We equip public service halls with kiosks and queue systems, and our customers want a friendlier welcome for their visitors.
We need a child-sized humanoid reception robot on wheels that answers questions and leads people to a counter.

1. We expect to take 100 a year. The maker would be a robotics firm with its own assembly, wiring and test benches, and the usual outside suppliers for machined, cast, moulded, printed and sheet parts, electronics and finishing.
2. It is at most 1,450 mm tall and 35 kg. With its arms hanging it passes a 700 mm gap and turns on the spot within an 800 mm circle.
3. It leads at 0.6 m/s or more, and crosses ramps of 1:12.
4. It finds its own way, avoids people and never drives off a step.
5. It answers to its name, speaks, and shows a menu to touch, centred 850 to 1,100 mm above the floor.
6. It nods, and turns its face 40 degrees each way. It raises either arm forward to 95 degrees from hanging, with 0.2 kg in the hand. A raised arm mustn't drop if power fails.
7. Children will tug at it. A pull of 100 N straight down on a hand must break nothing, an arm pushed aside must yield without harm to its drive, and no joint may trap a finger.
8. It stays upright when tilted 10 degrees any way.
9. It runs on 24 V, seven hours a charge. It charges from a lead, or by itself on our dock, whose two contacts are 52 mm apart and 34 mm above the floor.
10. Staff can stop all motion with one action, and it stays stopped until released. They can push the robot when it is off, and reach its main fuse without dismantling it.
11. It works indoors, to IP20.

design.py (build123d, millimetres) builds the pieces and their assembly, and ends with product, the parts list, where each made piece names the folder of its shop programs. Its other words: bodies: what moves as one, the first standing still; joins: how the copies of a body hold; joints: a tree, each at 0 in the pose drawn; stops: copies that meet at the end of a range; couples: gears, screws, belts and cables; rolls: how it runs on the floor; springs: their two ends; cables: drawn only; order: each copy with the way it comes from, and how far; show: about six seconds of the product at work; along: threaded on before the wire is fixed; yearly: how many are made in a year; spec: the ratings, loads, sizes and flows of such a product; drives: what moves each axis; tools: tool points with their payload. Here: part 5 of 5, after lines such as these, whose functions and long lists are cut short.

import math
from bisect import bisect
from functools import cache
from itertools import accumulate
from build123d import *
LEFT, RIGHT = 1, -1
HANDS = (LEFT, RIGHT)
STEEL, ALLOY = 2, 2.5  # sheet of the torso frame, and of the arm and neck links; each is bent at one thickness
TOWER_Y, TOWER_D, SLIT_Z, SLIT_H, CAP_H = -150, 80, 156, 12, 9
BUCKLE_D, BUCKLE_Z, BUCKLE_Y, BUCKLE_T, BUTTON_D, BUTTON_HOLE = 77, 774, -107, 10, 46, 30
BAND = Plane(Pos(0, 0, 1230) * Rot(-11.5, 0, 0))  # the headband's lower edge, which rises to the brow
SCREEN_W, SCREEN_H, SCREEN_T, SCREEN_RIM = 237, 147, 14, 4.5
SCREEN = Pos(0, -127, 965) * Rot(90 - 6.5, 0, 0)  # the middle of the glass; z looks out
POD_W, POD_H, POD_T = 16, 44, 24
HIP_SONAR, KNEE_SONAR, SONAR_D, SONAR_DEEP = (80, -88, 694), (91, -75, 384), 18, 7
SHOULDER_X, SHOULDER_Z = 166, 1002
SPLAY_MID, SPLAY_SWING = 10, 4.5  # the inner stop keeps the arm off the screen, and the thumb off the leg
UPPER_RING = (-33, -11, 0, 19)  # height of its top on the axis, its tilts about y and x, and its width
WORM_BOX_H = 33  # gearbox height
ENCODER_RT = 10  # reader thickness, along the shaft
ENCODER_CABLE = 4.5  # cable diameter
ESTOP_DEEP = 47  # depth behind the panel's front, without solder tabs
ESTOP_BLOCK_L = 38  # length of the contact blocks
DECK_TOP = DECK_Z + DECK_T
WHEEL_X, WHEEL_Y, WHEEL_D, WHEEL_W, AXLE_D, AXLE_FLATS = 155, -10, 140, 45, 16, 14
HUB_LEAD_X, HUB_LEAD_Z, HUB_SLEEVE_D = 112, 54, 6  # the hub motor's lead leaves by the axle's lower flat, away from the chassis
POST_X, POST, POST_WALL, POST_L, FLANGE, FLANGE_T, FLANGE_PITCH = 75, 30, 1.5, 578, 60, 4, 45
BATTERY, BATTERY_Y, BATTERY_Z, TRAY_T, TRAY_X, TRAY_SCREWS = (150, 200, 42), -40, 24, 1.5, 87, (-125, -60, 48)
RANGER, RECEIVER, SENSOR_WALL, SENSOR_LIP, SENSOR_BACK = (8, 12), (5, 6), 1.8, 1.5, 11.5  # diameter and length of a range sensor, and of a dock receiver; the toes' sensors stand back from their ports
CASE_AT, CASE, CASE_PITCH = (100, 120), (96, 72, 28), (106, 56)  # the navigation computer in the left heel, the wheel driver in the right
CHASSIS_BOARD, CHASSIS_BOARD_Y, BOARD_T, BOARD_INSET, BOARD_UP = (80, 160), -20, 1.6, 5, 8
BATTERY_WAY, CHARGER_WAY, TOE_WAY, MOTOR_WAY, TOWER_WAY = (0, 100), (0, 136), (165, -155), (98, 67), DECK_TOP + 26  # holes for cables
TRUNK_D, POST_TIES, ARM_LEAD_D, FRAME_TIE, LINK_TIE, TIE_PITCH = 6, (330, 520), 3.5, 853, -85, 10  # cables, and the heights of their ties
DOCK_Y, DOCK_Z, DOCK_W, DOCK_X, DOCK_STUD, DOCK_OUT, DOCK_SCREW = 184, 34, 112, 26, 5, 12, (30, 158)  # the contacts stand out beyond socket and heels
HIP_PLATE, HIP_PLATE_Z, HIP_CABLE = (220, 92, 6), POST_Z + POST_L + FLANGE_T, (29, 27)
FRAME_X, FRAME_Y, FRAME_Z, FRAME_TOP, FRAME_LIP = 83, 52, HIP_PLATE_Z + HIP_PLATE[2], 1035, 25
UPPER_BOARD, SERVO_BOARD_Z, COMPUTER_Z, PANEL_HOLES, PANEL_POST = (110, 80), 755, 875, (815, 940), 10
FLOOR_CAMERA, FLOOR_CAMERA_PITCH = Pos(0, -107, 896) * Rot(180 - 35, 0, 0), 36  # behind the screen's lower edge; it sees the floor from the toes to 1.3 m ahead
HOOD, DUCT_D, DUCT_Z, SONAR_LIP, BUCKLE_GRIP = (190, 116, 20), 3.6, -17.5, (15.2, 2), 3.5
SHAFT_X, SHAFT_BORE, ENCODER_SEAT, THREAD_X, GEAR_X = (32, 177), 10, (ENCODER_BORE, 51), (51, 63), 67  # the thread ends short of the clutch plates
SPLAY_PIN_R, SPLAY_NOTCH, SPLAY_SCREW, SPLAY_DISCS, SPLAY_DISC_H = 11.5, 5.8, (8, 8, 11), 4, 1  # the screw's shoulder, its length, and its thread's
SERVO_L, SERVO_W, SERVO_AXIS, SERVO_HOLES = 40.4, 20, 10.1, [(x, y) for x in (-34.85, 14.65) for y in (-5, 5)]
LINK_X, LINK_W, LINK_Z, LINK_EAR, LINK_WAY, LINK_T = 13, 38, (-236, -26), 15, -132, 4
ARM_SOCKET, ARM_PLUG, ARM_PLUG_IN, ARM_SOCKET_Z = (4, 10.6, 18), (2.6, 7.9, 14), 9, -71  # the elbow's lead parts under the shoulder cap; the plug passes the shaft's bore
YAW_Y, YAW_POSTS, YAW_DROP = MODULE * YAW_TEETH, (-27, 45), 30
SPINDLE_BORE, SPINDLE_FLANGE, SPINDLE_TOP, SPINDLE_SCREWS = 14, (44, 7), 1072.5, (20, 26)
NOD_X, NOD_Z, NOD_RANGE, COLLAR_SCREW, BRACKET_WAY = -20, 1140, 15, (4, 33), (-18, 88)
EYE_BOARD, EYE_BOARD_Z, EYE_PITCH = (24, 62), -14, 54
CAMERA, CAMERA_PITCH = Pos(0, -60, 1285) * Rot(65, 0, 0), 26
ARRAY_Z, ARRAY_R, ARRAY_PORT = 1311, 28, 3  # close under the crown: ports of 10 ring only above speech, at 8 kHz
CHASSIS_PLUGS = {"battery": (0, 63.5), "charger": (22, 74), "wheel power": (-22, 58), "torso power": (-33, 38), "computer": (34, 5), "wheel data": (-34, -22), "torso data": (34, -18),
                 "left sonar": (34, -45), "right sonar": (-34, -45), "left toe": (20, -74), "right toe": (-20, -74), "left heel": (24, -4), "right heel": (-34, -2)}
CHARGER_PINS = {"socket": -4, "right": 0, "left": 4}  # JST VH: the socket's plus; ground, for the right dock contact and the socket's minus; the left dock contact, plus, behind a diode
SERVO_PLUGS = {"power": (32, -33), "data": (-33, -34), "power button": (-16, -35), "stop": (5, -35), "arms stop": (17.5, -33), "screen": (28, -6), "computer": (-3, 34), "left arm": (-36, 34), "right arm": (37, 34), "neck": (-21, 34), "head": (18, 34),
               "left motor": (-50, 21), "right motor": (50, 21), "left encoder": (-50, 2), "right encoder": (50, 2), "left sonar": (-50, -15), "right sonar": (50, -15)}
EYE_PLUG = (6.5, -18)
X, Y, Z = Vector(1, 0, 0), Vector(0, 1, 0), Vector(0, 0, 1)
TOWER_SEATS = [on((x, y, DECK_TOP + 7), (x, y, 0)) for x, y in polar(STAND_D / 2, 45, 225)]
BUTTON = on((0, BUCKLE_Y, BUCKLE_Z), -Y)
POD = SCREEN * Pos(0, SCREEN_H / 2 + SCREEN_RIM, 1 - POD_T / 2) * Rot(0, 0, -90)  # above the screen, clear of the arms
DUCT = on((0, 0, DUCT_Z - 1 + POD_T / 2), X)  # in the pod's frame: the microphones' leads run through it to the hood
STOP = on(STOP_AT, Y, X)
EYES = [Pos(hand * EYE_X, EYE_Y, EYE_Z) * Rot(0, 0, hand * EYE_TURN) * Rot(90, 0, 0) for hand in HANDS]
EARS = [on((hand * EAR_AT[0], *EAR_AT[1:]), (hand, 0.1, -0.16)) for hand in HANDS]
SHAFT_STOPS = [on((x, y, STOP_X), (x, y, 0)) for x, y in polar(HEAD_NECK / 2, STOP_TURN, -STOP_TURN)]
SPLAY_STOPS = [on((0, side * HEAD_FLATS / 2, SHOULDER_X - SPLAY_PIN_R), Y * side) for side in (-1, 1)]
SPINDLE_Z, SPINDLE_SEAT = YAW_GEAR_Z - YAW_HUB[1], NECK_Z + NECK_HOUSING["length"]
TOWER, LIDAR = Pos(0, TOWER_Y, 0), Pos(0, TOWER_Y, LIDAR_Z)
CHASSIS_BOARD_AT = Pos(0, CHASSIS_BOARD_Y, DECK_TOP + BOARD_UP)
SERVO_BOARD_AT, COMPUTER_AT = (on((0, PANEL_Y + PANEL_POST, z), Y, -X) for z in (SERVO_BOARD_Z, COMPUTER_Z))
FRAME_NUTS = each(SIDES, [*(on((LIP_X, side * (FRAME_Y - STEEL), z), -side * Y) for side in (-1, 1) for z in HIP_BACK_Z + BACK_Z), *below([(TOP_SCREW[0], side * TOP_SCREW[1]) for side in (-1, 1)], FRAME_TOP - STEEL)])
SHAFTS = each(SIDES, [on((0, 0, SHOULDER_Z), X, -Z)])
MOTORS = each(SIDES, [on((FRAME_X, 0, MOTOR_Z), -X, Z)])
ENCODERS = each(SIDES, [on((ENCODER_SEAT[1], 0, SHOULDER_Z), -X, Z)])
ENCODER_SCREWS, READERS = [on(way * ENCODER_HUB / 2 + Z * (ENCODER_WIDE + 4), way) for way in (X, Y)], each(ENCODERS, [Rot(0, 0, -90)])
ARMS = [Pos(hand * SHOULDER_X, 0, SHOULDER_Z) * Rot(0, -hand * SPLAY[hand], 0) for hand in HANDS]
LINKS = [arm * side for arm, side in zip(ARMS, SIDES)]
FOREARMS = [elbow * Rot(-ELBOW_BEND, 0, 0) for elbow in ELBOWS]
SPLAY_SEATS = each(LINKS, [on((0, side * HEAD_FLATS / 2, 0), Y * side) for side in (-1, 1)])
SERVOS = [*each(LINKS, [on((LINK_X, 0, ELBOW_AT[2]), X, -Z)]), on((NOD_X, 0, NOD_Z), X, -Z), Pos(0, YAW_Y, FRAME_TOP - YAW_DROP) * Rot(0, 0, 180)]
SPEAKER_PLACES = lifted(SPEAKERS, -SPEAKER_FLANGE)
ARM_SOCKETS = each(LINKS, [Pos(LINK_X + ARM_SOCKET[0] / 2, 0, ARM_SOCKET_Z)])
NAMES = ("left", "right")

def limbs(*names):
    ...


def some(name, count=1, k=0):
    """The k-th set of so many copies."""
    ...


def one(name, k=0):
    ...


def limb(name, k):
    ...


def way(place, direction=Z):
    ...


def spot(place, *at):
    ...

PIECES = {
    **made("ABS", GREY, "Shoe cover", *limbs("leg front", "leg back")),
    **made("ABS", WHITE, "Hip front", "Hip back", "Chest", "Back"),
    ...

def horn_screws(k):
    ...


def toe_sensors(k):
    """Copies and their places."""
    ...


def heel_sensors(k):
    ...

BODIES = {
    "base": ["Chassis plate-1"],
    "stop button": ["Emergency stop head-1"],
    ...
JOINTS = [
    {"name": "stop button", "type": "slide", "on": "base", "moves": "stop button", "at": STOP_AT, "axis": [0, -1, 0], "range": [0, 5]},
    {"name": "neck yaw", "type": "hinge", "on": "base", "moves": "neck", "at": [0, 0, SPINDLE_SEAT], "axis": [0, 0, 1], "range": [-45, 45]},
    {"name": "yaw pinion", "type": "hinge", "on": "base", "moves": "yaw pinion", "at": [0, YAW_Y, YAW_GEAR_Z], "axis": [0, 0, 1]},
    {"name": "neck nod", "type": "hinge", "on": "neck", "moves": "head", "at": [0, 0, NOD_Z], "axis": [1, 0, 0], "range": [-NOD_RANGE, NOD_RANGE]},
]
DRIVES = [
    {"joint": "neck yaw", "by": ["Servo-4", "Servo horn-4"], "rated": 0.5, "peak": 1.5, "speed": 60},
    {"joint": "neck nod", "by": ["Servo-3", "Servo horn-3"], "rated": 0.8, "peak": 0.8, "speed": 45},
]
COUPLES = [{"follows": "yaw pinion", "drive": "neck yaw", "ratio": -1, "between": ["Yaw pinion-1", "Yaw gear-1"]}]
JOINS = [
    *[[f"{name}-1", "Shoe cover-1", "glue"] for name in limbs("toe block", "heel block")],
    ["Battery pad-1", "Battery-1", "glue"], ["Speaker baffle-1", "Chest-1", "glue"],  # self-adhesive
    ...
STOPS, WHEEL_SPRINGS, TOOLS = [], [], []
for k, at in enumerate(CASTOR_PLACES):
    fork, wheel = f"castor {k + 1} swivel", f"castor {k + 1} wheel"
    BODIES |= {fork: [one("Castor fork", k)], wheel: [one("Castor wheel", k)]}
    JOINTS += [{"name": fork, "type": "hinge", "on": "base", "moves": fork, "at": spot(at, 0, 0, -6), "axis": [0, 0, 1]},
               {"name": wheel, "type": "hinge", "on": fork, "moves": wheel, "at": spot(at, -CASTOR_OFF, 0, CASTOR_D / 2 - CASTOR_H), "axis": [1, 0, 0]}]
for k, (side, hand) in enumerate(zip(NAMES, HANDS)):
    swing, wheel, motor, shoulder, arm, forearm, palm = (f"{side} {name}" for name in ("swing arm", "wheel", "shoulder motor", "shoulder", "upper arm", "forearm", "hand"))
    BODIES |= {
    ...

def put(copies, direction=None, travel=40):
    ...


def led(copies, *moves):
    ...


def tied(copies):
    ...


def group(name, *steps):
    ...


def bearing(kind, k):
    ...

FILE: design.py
def wheel_steps(k):
    out = X * HANDS[k]
    return [
        group(f"swing {k}", put(one("Swing arm", k)), put(one("Pivot bush", 2 * k), X), put(one("Pivot bush", 2 * k + 1), -X), put(one("Pivot fork", k), Z), put(one("Pivot pin", k), out, 50), put(one("Wheel spring", k), Z, 60), put(one("Spring post", k), Z, 70)),
        put(f"@swing {k}", -Z, 70), put(some("Fork screw", 2, k), Z), put(one("Droop washer", k), -Z), put(one("Spring post screw", k), -Z, 60),
        put([one("Hub motor stator", k), one("Hub motor wheel", k)], -Z, 160), put(one("Axle clamp", k), -Z, 70), put(some("Axle clamp screw", 2, k), -Z),
    ]


def sensor_steps(sensors):
    return [put(sensor, way(at, -Z), 16) for sensor, at in sensors]


def leg_steps(k):
    """The knee sensor's lead is drawn out through its socket once the leg is on, and plugged to the sensor there."""
    aside = (-10 * HANDS[k], 17, 0)  # so that the wells pass the post's upper flange
    return [
        group(f"leg {k}", put(limb("leg back", k)), put(limb("leg front", k), -Y, 60), put(some("Leg tie screw", 3, k), Y, 140)),
        led(f"@leg {k}", (0, 0, 42), aside, (0, 0, 470)), put(some("Leg screw", 3, k), Y, 80), put(one("Ultrasonic sensor", k), -Y),
    ]


def shoulder_steps(k):
    """Motor, plate and pinion slide as one in the frame's slots; their screws are tightened last, when the mesh is set."""
    out = X * HANDS[k]
    clutch = [one("Clutch spacer", k), one("Clutch plate", 2 * k), one("Clutch lining", 2 * k), one("Shoulder gear", k), one("Clutch lining", 2 * k + 1), one("Clutch plate", 2 * k + 1), one("Clutch disc spring", k), one("Clutch nut", k), one("Encoder ring", k)]
    return group(
        f"shoulder {k}", put(one("Side frame", k)), *[put(nuts, way(FRAME_NUTS[10 * k + 4 * i]), 10) for i in range(3) for nuts in [some("Frame nut", 10, k)[4 * i:4 * i + 4]]],
        group(f"housing {k}", put(one("Shoulder housing", k)), put(some("Stop pin", 2, k), out), put(bearing("Shoulder", 2 * k), -out), put(one("Shoulder spacer", k), out, 50), put(bearing("Shoulder", 2 * k + 1), out)),
        put(f"@housing {k}", out), put(some("Shoulder housing screw", 4, k), -out),
        group(f"shaft {k}", put(one("Shoulder shaft", k)), put(one("Stop finger", k), way(SHAFTS[k] * SHAFT_STOPS[k])), *[put(one("Splay pin", 2 * k + i), way(SHAFTS[k] * at)) for i, at in enumerate(SPLAY_STOPS)],
              *[put(one("Splay friction washer", i), way(SPLAY_SEATS[i]), 10) for i in (2 * k, 2 * k + 1)]), put(f"@shaft {k}", out, 110),
        *[put(part, -out, 60) for part in clutch], *[put(one("Encoder set screw", 2 * k + i), way(ENCODERS[k] * at)) for i, at in enumerate(ENCODER_SCREWS)],
        group(f"pinion plate {k}", put(one("Pinion plate", k)), put(bearing("Pinion", k), -out)), led(f"@pinion plate {k}", -2.5 * out, -25 * Z, -40 * out),
        put([one(f"Shoulder {part}", k) for part in ("gearbox", "motor", "motor tags", "motor shaft")], out), put(some("Motor screw", 4, k), -out), put(one("Shoulder pinion", k), -out),
        put(some("Reader standoff", 2, k), -out, 60), put(some("Reader nut", 2, k), out), put(one("Encoder reader", k), -out), put(some("Reader screw", 2, k), -out),
    )


def servo_steps(k):
    out = Vector(way(SERVOS[k]))
    return [put([one("Servo", k), one("Servo horn", k)], out, 60), put(some("Servo screw", 4, k), out), put(some("Servo nut", 4, k), -out, 30)]


def idler_steps(k, link):
    out = Vector(way(SERVOS[k]))
    return [
        *servo_steps(k), put(link, out), put(one("Idler pin", k), out), put(horn_screws(k), out),
        group(f"idler {k}", put(one("Idler bracket", k)), put(bearing("Idler", k), -out, 12)), put(f"@idler {k}", out), put(some("Idler screw", 2, k), -out, 30),
    ]


def arm_steps(k):
    """The torso's lead hangs out of the shaft, and is plugged in once the arm is on. Each splay screw brings its springs and shim with it."""
    hand, up, along = HANDS[k], Vector(way(ARMS[k])), Vector(way(FOREARMS[k]))
    across, faces = way(FOREARMS[k], X * hand), [way(at) for at in SPLAY_SEATS[2 * k:2 * k + 2]]
    slope, (top_screw, *sleeve_screws, ball_screw) = math.tan(math.radians(-UPPER_RING[1])), some("Arm shell screw", 4, k)
    return [
        group(f"arm {k}", put(one("Upper arm link", k)), put(some("Link nut", 4, k), -Y, 10), put(one("Sheet grommet", k), way(LINKS[k], X), 15), *idler_steps(k, one("Forearm link", k)), put(one("Arm lead socket", k), way(LINKS[k], X), 15), tied(one("Arm lead tie", k + 2)),
              put(limb("elbow back", k), Y, 70), put(ball_screw, Y), put(limb("elbow front", k), -Y, 70), put(one("Elbow tie screw", k), Y, 50),
              group(f"sleeve {k}", put(limb("upper arm", k)), put(limb("shoulder ring", k), way(ARMS[k], (-0.11 * hand, 0, 1))), put(limb("elbow ring", k), way(ARMS[k], (0.1 * hand, 0.04, -1)))),
              led(f"@sleeve {k}", 40 * up, way(ARMS[k], -8 * hand * X), 200 * up), put(sleeve_screws, Y),
              group(f"cuff {k}", put(limb("forearm", k)), put(limb("hand", k), -along, 80), put(one("Wrist wave washer", k), along, 110), put(one("Wrist washer", k), along, 110), put(one("Wrist screw", k), along, 110), put(limb("forearm ring", k), along)),
              put(f"@cuff {k}", -along, 150), put(some("Forearm screw", 2, k), across), put(one("Wrist pad", k), across)),
        put(f"@arm {k}", way(LINKS[k] * Rot(0, SPLAY_MID, 0), X), 60),
        *[step for i, face in enumerate(faces, 2 * k) for step in (
            group(f"splay screw {i}", put(one("Splay screw", i)), *[put(copy, -Vector(face), 25) for copy in (*some("Splay disc spring", SPLAY_DISCS, i)[::-1], one("Splay shim", i))]), put(f"@splay screw {i}", face, 25))],
        put(one("Arm lead plug", k), up, 30), put(limb("shoulder cap", k), way(ARMS[k], Vector(hand, 0, slope).normalized()), 80), put(top_screw, Y),
    ]


FACING = Vector(way(SCREEN))
# Each cable is laid and plugged in before its ties are closed and its cover goes on; the steps leave that out
ORDER = [
    put("Chassis plate-1"), put([*some("Plate grommet", 4), "Battery grommet-1", "Harness grommet-3"], Z, 15),
    *[put([one(f"Castor {part}", k) for part in ("plate", "fork", "wheel")], -Z) for k in range(4)], *[led(some("Castor screw", 2, k), -10 * Z, 25 * X * (-1, 1)[k % 2], -60 * Z) for k in range(8)],
    *wheel_steps(0), *wheel_steps(1),
    *[step for k in range(2) for step in (group(f"toe {k}", put(limb("toe pod", k)), *sensor_steps(toe_sensors(k))), put(f"@toe {k}", -Z, 70))], put(some("Toe pod screw", 4), -Z, 70),
    put(["Wheel driver-1", "Navigation computer-1"], Z, 80), put(some("Case screw", 8), Z),
    group("dock", put("Charging block-1"), put(["Charging socket-1", *some("Dock contact", 2)], Y), put(["Charging socket nut-1", *some("Dock contact nut", 2)], -Y), *sensor_steps(heel_sensors(0) + heel_sensors(1))),
    put("@dock", -Z, 70), put(some("Charging block screw", 2), Z),
    group("lidar", put("Lidar stand-1"), put("Lidar-1", Z, 50), put(some("Lidar screw", 4), -Z, 70), put("Lidar tower-1", Z, 100), *[put(one("Tower screw", k), way(at)) for k, at in enumerate(TOWER_SEATS)]),
    put("@lidar", Z, 80), put(some("Stand screw", 3), -Z, 70),
    put(some("Board standoff", 4), Z), put("Chassis board-1", Z, 100), put(some("Board screw", 4), Z),
    group("battery", put("Battery tray-1"), put("Battery-1", Z, 60), put("Battery pad-1", Z)), put("@battery", -Z, 80), put(some("Tray screw", 6), -Z, 70),
    *[step for k in range(2) for step in (group(f"post {k}", put(one("Leg post", k)), put(one("Post flange", 2 * k), -Z), put(one("Post flange", 2 * k + 1), Z)), put(f"@post {k}", Z, 110))], put(some("Post screw", 8), Z), tied(some("Post tie", 4)),
    group("cover", put("Shoe cover-1"), put([f"{name}-1" for name in limbs("toe block", "heel block")], -Z, 50)), put("@cover", Z, 620), put(some("Cover screw", 4), -Z, 70), put("Fuse hatch-1", Z, 80), put(some("Hatch screw", 2), Z, 60),
    put(some("Skirt pillar", 6), -Z, 70), group("skirt", put("Skirt-1"), put(some("Bumper strip", 2), Z)), put("@skirt", -Z, 70), put(some("Skirt washer", 6), -Z), put(some("Skirt screw", 6), -Z),
    *leg_steps(0), *leg_steps(1), put("Hip plate-1", Z), put(some("Harness grommet", 2), Z, 15), put(some("Hip screw", 8), Z),
    *[led(some("Hip nut", 8)[i::2], -12 * Z, 60 * side * Y) for i, side in enumerate((-1, 1))],
    shoulder_steps(0), put("@shoulder 0", Z), shoulder_steps(1), put("@shoulder 1", Z), put(some("Frame screw", 4), Z, 15), tied(some("Arm lead tie", 2)),
    group("neck", put("Neck plate-1"),
          group("neck housing", put("Neck housing-1"), put(some("Stop pin", 2, 2), Z), put(bearing("Neck", 0), -Z), put("Neck spacer-1", Z), put(bearing("Neck", 1), Z)), put("@neck housing", Z), put(some("Neck housing screw", 4), -Z),
          group("spindle", put("Neck spindle-1"), put("Stop finger-3", Y)), put("@spindle", Z, 70), put("Yaw gear-1", -Z), put("Yaw set screw-1", X), put(some("Yaw post", 2), -Z), put(some("Yaw post screw", 2), Z),
          group("yaw drive", put("Yaw plate-1"), *servo_steps(3), put("Yaw pinion-1", Z), put(some("Yaw pinion screw", 4), Z)), put("@yaw drive", -Z, 60), put(some("Yaw post screw", 2, 1), -Z),
          group("upright", put("Neck upright-1"), put(some("Collar nut", 2), -Z, 10), put("Neck cable bush-1", Z, 15)), put("@upright", Z), put(some("Upright screw", 4), Z),
          put("Neck collar-1", Z, 165), put(some("Collar screw", 2), Z), *idler_steps(2, "Head bracket-1"), put("Sheet grommet-3", X, 15)),
    put("@neck", Z, 80), put(some("Neck plate screw", 4), Z),
    group("panel", put("Board panel-1"), put(some("Sheet grommet", 5)[3:], Y, 15), put(some("Panel standoff", 8), -Y), put(["Servo board-1", "Interaction computer-1"], Y), put(some("Board screw", 12)[4:], Y)), put("@panel", -Y), put(some("Panel screw", 8), -Y),
    group("chest", put("Chest-1"), put("Speaker baffle-1", Y, 100), *[put([one(f"Speaker {part}", k) for part in ("frame", "magnet", "cone", "terminals")], Y, 100) for k in range(2)], put(some("Speaker screw", 8), Y),
          group("screen", put("Screen housing-1"), put("Touch screen-1", FACING), put("Floor camera-1", -Z), put(some("Floor camera screw", 2), way(FLOOR_CAMERA)),
                group("pod", put("Microphone pod-1"), put(some("Microphone", 2), -FACING)), put("@pod", way(SCREEN, Y))), put("@screen", FACING, 60), put(some("Screen screw", 4), -FACING)),
    put("@chest", -Y, 120), put(some("Front shell screw", 4, 1), Y),
    group("hips", put("Hip front-1"), put(some("Ultrasonic sensor", 2, 1), -Y),
          group("belt", put("Belt front-1"), put("Power button-1", -Y), put("Power button nut-1", Y)), put("@belt", -Y, 120), put(some("Buckle screw", 2), Y)),
    put("@hips", -Y, 120), put(some("Front shell screw", 4), Y),
    group("back", put("Back-1"), put(["Emergency stop body-1", "Emergency stop head-1"], Y, 60), put("Emergency stop nut-1", -Y, 50), put("Emergency stop contacts-1", -Y)), put(["@back"], Y, 120), put("Hip back-1", Y, 120), put(some("Back shell screw", 8), Y, 60),
    put("Belt back-1", Y, 120), put(some("Belt screw", 2), Y),
    *arm_steps(0), *arm_steps(1),
    group("face", put("Face shell-1"), *[put(copies, way(EYES[k], -Z), 30) for k in range(2) for copies in (one("Eye lens", k), one("Eye board", k), some("Eye board screw", 2, k))]),
    put("@face", -Y, 120), put(some("Face screw", 4), Y),
    group("rear head", put("Rear head shell-1"), *[put(one("Ear", k), way(EARS[k])) for k in range(2)]), put("@rear head", Y, 120), put(some("Head screw", 4), Y, 110),
    group("crown", put("Crown-1"), put("Camera-1", way(CAMERA, -Z), 25), put(some("Crown screw", 2), way(CAMERA, -Z), 25), put("Microphone array-1", -Z, 70), put(some("Crown screw", 5)[2:], -Z), put("Headband-1", -BAND.z_dir, 50)),
    put("@crown", Z, 70), put(some("Headband screw", 2), BAND.y_dir),
]


# ---- Cables

def cable(d, *course, finish="black rubber"):
    """Straight runs with round corners. A name in the course is the body that carries the points after it."""
    points, body = [], "base"
    for item in course:
        body = item if isinstance(item, str) else body
        points += [] if isinstance(item, str) else [(body, Vector(item))]
    runs = [(b - a).normalized() for (_, a), (_, b) in zip(points, points[1:])]
    through = [(*points[0], runs[0])]
    for (body, at), a, b in zip(points[1:], runs, runs[1:]):
        reach = 3.4 * d * math.tan(math.radians(a.get_angle(b)) / 2)
        through += [(body, at - a * reach, a), (body, at + b * reach, b)] if reach > 0.3 else [(body, at, b)]
    return {"d": d, "finish": finish, "through": [[body, [round(v, 2) for v in at], [round(v, 4) for v in run]] for body, at, run in (*through, (*points[-1], runs[-1]))]}


def low_plug(name, rise, height=7, beside=0):
    """From a socket of the chassis board, straight up."""
    return [spot(CHASSIS_BOARD_AT * Pos(beside, 0, BOARD_T + height), *CHASSIS_PLUGS[name], z) for z in (0, rise)]


def high_plug(name, rise, height=7, beside=(0, 0)):
    """From a socket of the servo board, toward the back."""
    return [spot(SERVO_BOARD_AT * Pos(*beside, BOARD_T + height), *SERVO_PLUGS[name], z) for z in (0, rise)]


def port(x, side, rise, height=5.3):
    """From a port in the lower or the upper edge of the interaction computer."""
    return [spot(COMPUTER_AT, -x, side * (UPPER_BOARD[1] / 2 + run), height) for run in (0, rise)]


def through_neck(x, y):
    """Up the spindle's bore, and past the end of the nod axis."""
    return [(x, y, SPINDLE_Z - 26), (x, y, SPINDLE_Z), "neck", (x, y, SPINDLE_TOP + 10 - x / 2), (28 + x, y, NOD_Z - 12 - x / 2), "head", (28 + x, y, NOD_Z + 40 + 2 * x)]


def through_chest(x, z):
    """From the upper grommet of the board panel to the hole behind the screen."""
    return [(x, -68, PANEL_HOLES[1] + z), spot(SCREEN, x, z, -SCREEN_T - 26)]


# Rails: battery, 24 V 15 A, through a 15 A fuse and the main relay. The power button closes that relay and the controller holds it; after a
#   long press, or on a flat battery, it stops the wheels and shuts the computers down before it lets go. Computers and screen: fused at 3 A.
#   Drives, 24 V, through a second relay, which one contact of the stop button and the controller hold, and which a charging lead locks out.
#   That contact also works the wheel driver's stop input, which brakes the wheels in the half second before the relay drops. Arms and neck
#   are fused at 5 A, and the stop button's other contact breaks their supply at once. The controller reads both sides of the drives' relay.
#   12 V 3 A and 5 V 1 A are made on the chassis board; twice 7.4 V 5 A, 12 V 1 A for the screen and 5 V 1 A on the servo board.
# Hub motors with their encoders: wheel driver, by the motor leads, 15 A at most in a winding. At 0.6 m/s the peak of 5 N m is 43 W at the
#   wheel, so each takes under 5 A from the battery. Shoulder motors: a bridge each on the servo board, 1.2 A. The worms need no brakes.
# Shoulder encoders: RS-422 inputs of the servo board. Elbow and neck servos with their encoders: 7.4 V, under 4.2 A a pair at peak, and the servo bus.
# Drop, obstacle and knee sensors, dock receivers: chassis board. Hip sensors, eyes, power and stop buttons: servo board. Lidar: navigation computer, USB.
#   The floor camera slows the robot before a step; the drop sensors back it up, as a stop from 0.6 m/s takes 115 mm at a grip of 0.4. It reverses only to dock, at 0.2 m/s.
# The screen's signals, the pod's microphones, speakers, cameras and microphone array: interaction computer. Computers, boards and wheel driver share RS-485.
CASE_X, CASE_Y, CASE_Z, BOARD_MOUTH = CASE_AT[0] - CASE[0] / 2, CASE_AT[1] - CASE[1] / 2, DECK_TOP + 16, DECK_TOP + BOARD_UP + BOARD_T + 4.3
TRUNK_X, ARM_LEAD_X = POST_X - (POST + TRUNK_D) / 2, (FRAME_X - STEEL - ARM_LEAD_D / 2, LINK_X + ARM_LEAD_D / 2)
CABLES = [
    cable(5.5, (0, BATTERY_Y + BATTERY[1] / 2, 48), (*BATTERY_WAY, 48), (*BATTERY_WAY, BOARD_MOUTH), (0, CHASSIS_BOARD_Y + CHASSIS_BOARD[1] / 2, BOARD_MOUTH), finish="red rubber"),
    cable(4, *low_plug("charger", 19, 10, CHARGER_PINS["socket"]), (0, 104, 108), (*CHARGER_WAY, 88), (*CHARGER_WAY, DOCK_Z), (0, DOCK_Y - 12, DOCK_Z)),
    cable(4.5, *low_plug("wheel power", 23, 12), (-26, 98, CASE_Z + 4), (-CASE_X, 98, CASE_Z + 4), finish="red rubber"),
    cable(3, *low_plug("wheel data", 12), (-46, -10, 103), (-46, 50, 103), (-64, 60, CASE_Z), (-64, CASE_Y, CASE_Z)),
    cable(4, *low_plug("computer", 16), (38, 60, 107), (32, 92, CASE_Z), (CASE_X, 104, CASE_Z)),
    cable(4, spot(LIDAR, 0, 0, 0), (0, TOWER_Y, TOWER_WAY), (0, -100, TOWER_WAY), (8, -70, 112), (14, 0, 114), (46, 40, 116), (66, 58, CASE_Z + 4), (66, CASE_Y, CASE_Z + 4)),

    cable(5, "left swing arm", (HUB_LEAD_X, WHEEL_Y, HUB_LEAD_Z), (HUB_LEAD_X, WHEEL_Y, 36), "base", (88, 70, 34), (-80, 70, 34), (-MOTOR_WAY[0] + 3, MOTOR_WAY[1], 54), (-MOTOR_WAY[0] + 3, MOTOR_WAY[1] - 1.5, CASE_Z + 4), (-MOTOR_WAY[0] + 3, CASE_Y, CASE_Z + 4)),
    cable(5, "right swing arm", (-HUB_LEAD_X, WHEEL_Y, HUB_LEAD_Z), (-HUB_LEAD_X, WHEEL_Y, 36), "base", (-MOTOR_WAY[0] - 3, MOTOR_WAY[1], 36), (-MOTOR_WAY[0] - 3, MOTOR_WAY[1] - 1.5, CASE_Z + 4), (-MOTOR_WAY[0] - 3, CASE_Y, CASE_Z + 4)),
    *[cable(TRUNK_D, *low_plug(low, 22, height), (hand * TRUNK_X, 0, 160), (hand * TRUNK_X, 0, 560), (hand * HIP_CABLE[0], HIP_CABLE[1], 630), (hand * HIP_CABLE[0], HIP_CABLE[1], SERVO_BOARD_Z + SERVO_PLUGS[high][1]), high_plug(high, 0, height)[0], finish=colour)
      for hand, low, high, height, colour in ((RIGHT, "torso power", "power", 10, "red rubber"), (LEFT, "torso data", "data", 7, "grey rubber"))],
    cable(3, *high_plug("power button", 18), (0, -17, PANEL_HOLES[0] - 3), (0, -65, PANEL_HOLES[0] - 3), (0, -65, BUCKLE_Z), spot(BUTTON, 0, 0, -30)),
    cable(4, *high_plug("stop", 50), (5, 50, 800), spot(STOP, 5, ESTOP_BLOCK_L / 2, 8 - ESTOP_DEEP)),
    cable(5, *high_plug("arms stop", 47, 10), (-5, 50, 800), spot(STOP, -5, ESTOP_BLOCK_L / 2, 8 - ESTOP_DEEP), finish="red rubber"),
    cable(3, *high_plug("computer", 11), (30, -22, 812), *port(32, -1, 16)[::-1]),
    cable(4, *port(0, 1, 25), *through_chest(0, 0), spot(SCREEN, 0, 0, -SCREEN_T)),
    cable(3, *high_plug("screen", 14), (-26, -22, 900), (-1, -22, 922), (-1, -22, PANEL_HOLES[1] + 4), *through_chest(-1, 4), spot(SCREEN, -1, 4, -SCREEN_T), finish="red rubber"),
    cable(3, *port(16, 1, 6), (4, -39, PANEL_HOLES[1]), *through_chest(4, 0), (4, -104, 961), spot(FLOOR_CAMERA, 0, 0, -9), spot(FLOOR_CAMERA, 0, 0, 0)),
    cable(3, *high_plug("neck", 46), (44, YAW_Y, 900), spot(SERVOS[3], -44, 0, -22), spot(SERVOS[3], SERVO_AXIS - SERVO_L, 0, -22)),
    cable(3, *high_plug("head", 42, beside=(-2.5, 0)), (-9, 14, 900), (-10, -1, 955), (-3.4, 1.5, SPINDLE_Z - 26), (-3.4, 1.5, SPINDLE_Z), "neck", (-3.4, 1.5, SPINDLE_TOP + 10), (-8, 33, 1127), (-40, 33, 1150), (-40, 24, 1190), spot(SERVOS[2], -50, 0, -20), spot(SERVOS[2], SERVO_AXIS - SERVO_L, 0, -20)),
    cable(3, *port(-16, 1, 20), *through_neck(-0.8, -3.8), (26, -10, 1260), spot(CAMERA, 0, 0, -22), spot(CAMERA, 0, 0, -BOARD_T)),
    cable(3, *port(-32, 1, 16), (-14, 12, 956), *through_neck(0.3, 4.2), (26, 4, 1250), (0, 0, ARRAY_Z - 18), (0, 0, ARRAY_Z - BOARD_T)),
    cable(ENCODER_CABLE, *high_plug("left encoder", 44), (60, 8, 900), (52, -16, 936), (14, -24, 960), (14, -24, SHOULDER_Z), (14, -66, SHOULDER_Z), spot(READERS[0], 66, 0, ENCODER_RT / 2), spot(READERS[0], 49.6, 0, ENCODER_RT / 2), finish="grey rubber"),
    cable(ENCODER_CABLE, *high_plug("right encoder", 50), (-46, 66, 920), spot(READERS[1], 66, 0, ENCODER_RT / 2), spot(READERS[1], 49.6, 0, ENCODER_RT / 2), finish="grey rubber"),
]
for k, (side, hand) in enumerate(zip(NAMES, HANDS)):
    sided = lambda *points: [(hand * x, y, z) for x, y, z in points]
    CABLES += [
        cable(2.5, *low_plug("charger", 12, 10, CHARGER_PINS[side]), (CHASSIS_PLUGS["charger"][0] + CHARGER_PINS[side], 74, 102), *sided((4.5, 108, 100), (4, CHARGER_WAY[1], 88), (4, CHARGER_WAY[1], 50), (DOCK_X, 154, DOCK_Z), (DOCK_X, DOCK_Y - 12, DOCK_Z)),
              finish="red rubber" if hand == LEFT else "black rubber"),
        *[cable(1.6, *low_plug(f"{side} toe", 12 + 2 * i, beside=2 * (1 - i) * hand), *sided((80, -128, 98 + 2 * i), *[(TOE_WAY[0] + 2 * i - 2, y, z) for y, z in ((TOE_WAY[1], 88 + 2 * i), (TOE_WAY[1], 58), (-200 + 4 * i, 58))]),
                spot(at, 0, 0, -RANGER[1] - 8), spot(at, 0, 0, -RANGER[1])) for i, (_, at) in enumerate(toe_sensors(k))],
        *[cable(1.6, *low_plug(f"{side} heel", 20 + 2 * i), *sided((7, 40, 112 + 2 * i), (7, 100, 96 + 2 * i), *[(7, CHARGER_WAY[1] + 2 * i - 2, z) for z in (86 + 2 * i, 56 + 2 * i)]),
                spot(at, 0, 0, -back), spot(at, 0, 0, -size[1])) for i, ((_, at), size, back) in enumerate(zip(heel_sensors(k), (RANGER, RANGER, RECEIVER), (30, 32, 32)))],
        cable(2.5, *low_plug(f"{side} sonar", 20), *sided((KNEE_SONAR[0], -40, 150), (KNEE_SONAR[0], -40, KNEE_SONAR[2]), (KNEE_SONAR[0], KNEE_SONAR[1] + 16, KNEE_SONAR[2]))),
        cable(2.5, *high_plug(f"{side} sonar", 12), *sided((50, -23, 686), (56, -58, 686), (HIP_SONAR[0], -61, HIP_SONAR[2]), (HIP_SONAR[0], HIP_SONAR[1] + 16, HIP_SONAR[2]))),
        cable(ARM_LEAD_D, *high_plug(f"{side} arm", 35), *sided((ARM_LEAD_X[0], 0, FRAME_TIE - 18), (ARM_LEAD_X[0], 0, FRAME_TIE + 15), (16, 0, 940), (16, 0, SHOULDER_Z), (SHAFT_X[0], 0, SHOULDER_Z)), f"{side} shoulder", *sided((SHOULDER_X, 0, SHOULDER_Z), (SHOULDER_X + 24, 0, SHOULDER_Z)), f"{side} upper arm",
              spot(LINKS[k], 24, 0, -20), *[spot(ARM_SOCKETS[k], 0, 0, ARM_SOCKET[2] - ARM_PLUG_IN + ARM_PLUG[2] + rise) for rise in (8, 0)]),
        cable(ARM_LEAD_D, f"{side} upper arm", *[spot(LINKS[k], x, 0, z) for x, z in ((ARM_LEAD_X[1], ARM_SOCKET_Z), (ARM_LEAD_X[1], LINK_TIE - 10), (22, LINK_WAY + 12), (-6, LINK_WAY - 18))], spot(SERVOS[k], SERVO_AXIS - SERVO_L, 0, -19)),
    ]
    for pole, colour in ((1, "red rubber"), (-1, "black rubber")):
        pair, eye = 2 * k + (pole > 0) - 1.5, EYE_PLUG[1] + 0.65 * pole
        CABLES += [
            cable(1.6, *high_plug(f"{side} motor", 24 - 4 * pole, beside=(0, 1.25 * pole)), *sided((58, -11 - 4 * pole, 812), (99.5, -6 * pole, 822)), *[spot(MOTORS[k], x, -10.4 * pole * hand, -WORM_BOX_H / 2) for x in (-112, -100)], finish=colour),
            cable(1.2, *port(16 * hand + 2 * pole, -1, 9), *[(2 * hand + 0.8 * pole, y, PANEL_HOLES[0] + 2) for y in (-46, -62)], *[spot(SPEAKER_PLACES[k], 3 * pole, y, -9.3) for y in (-30, -17.7)], finish=colour),
            cable(1, *high_plug("head", 28 + 1.5 * pair, beside=(3.75 + 1.25 * pole, 1.2 * k - 0.6)), (4, 1.5 * pair - 4, 900), *through_neck(3.6, 1.1 * pair - 0.4), *[(x, BRACKET_WAY[0] + pole, NOD_Z + BRACKET_WAY[1] + pole) for x in (24, -20)] * k,
                  *[spot(EYES[k], x, eye, z) for x, z in ((19, -36), (19, EYE_BOARD_Z + 2), (9.5, EYE_BOARD_Z + 2))], finish=colour),
            cable(1, *[spot(POD, pole - POD_W / 2, -hand * y, z) for y, z in ((11, POD_T / 2 - 6.5), (11, DUCT.position.Z + 0.55 * pole), (0.55, DUCT.position.Z + 0.55 * pole))],
                  *[spot(SCREEN, x - 0.55 * hand, y, z + 0.55 * pole) for x, y, z in ((0, 51, DUCT_Z), (-4.5, 24, -21), (-4.5, -0.55 * pole, -21), (-4.5, -0.55 * pole, -SCREEN_T - 26))],
                  (-0.55 * hand - 4.5, -68, PANEL_HOLES[1] - 0.55 * pole), *port(-0.55 * hand - 4.5, 1, 25 - 0.55 * pole, 5.3 - 0.55 * pole)[::-1], finish=colour),
        ]

product = {
    "name": "Wheeled humanoid reception and guide robot",
    "yearly": 100,
    "pieces": PIECES,
    "bodies": BODIES,
    "joins": JOINS,
    "joints": JOINTS,
    "stops": STOPS,
    "couples": COUPLES,
    "springs": WHEEL_SPRINGS,
    "drives": DRIVES,
    "tools": TOOLS,
    "rolls": {"along": [0, -1, 0], "wheels": [["left wheel", "Hub motor wheel-1"], ["right wheel", "Hub motor wheel-2"], *[[f"castor {k + 1} wheel", one("Castor wheel", k)] for k in range(4)]]},
    "cables": CABLES,
    "order": ORDER,
    "show": [
        {"move": {"roll": 400}, "seconds": 1.5},
        {"move": {"neck nod": 14, "right shoulder": 100, "right elbow": 35}, "seconds": 1.5},
        {"move": {"neck nod": -8, "right elbow": 10}, "seconds": 0.8},
        {"move": {"neck nod": 0, "neck yaw": 40, "right shoulder": 0, "right elbow": 0, "left shoulder": 70, "left elbow": 35}, "seconds": 1.7},
        {"move": {"neck yaw": -20, "left shoulder": 0, "left elbow": 0, "roll": 800}, "seconds": 1.5},
    ],
    "spec": {"grams": 30000, "size": [None, None, 1325], "volts": 24, "watts": 48, "run_hours": 7, "ip": 20},
}
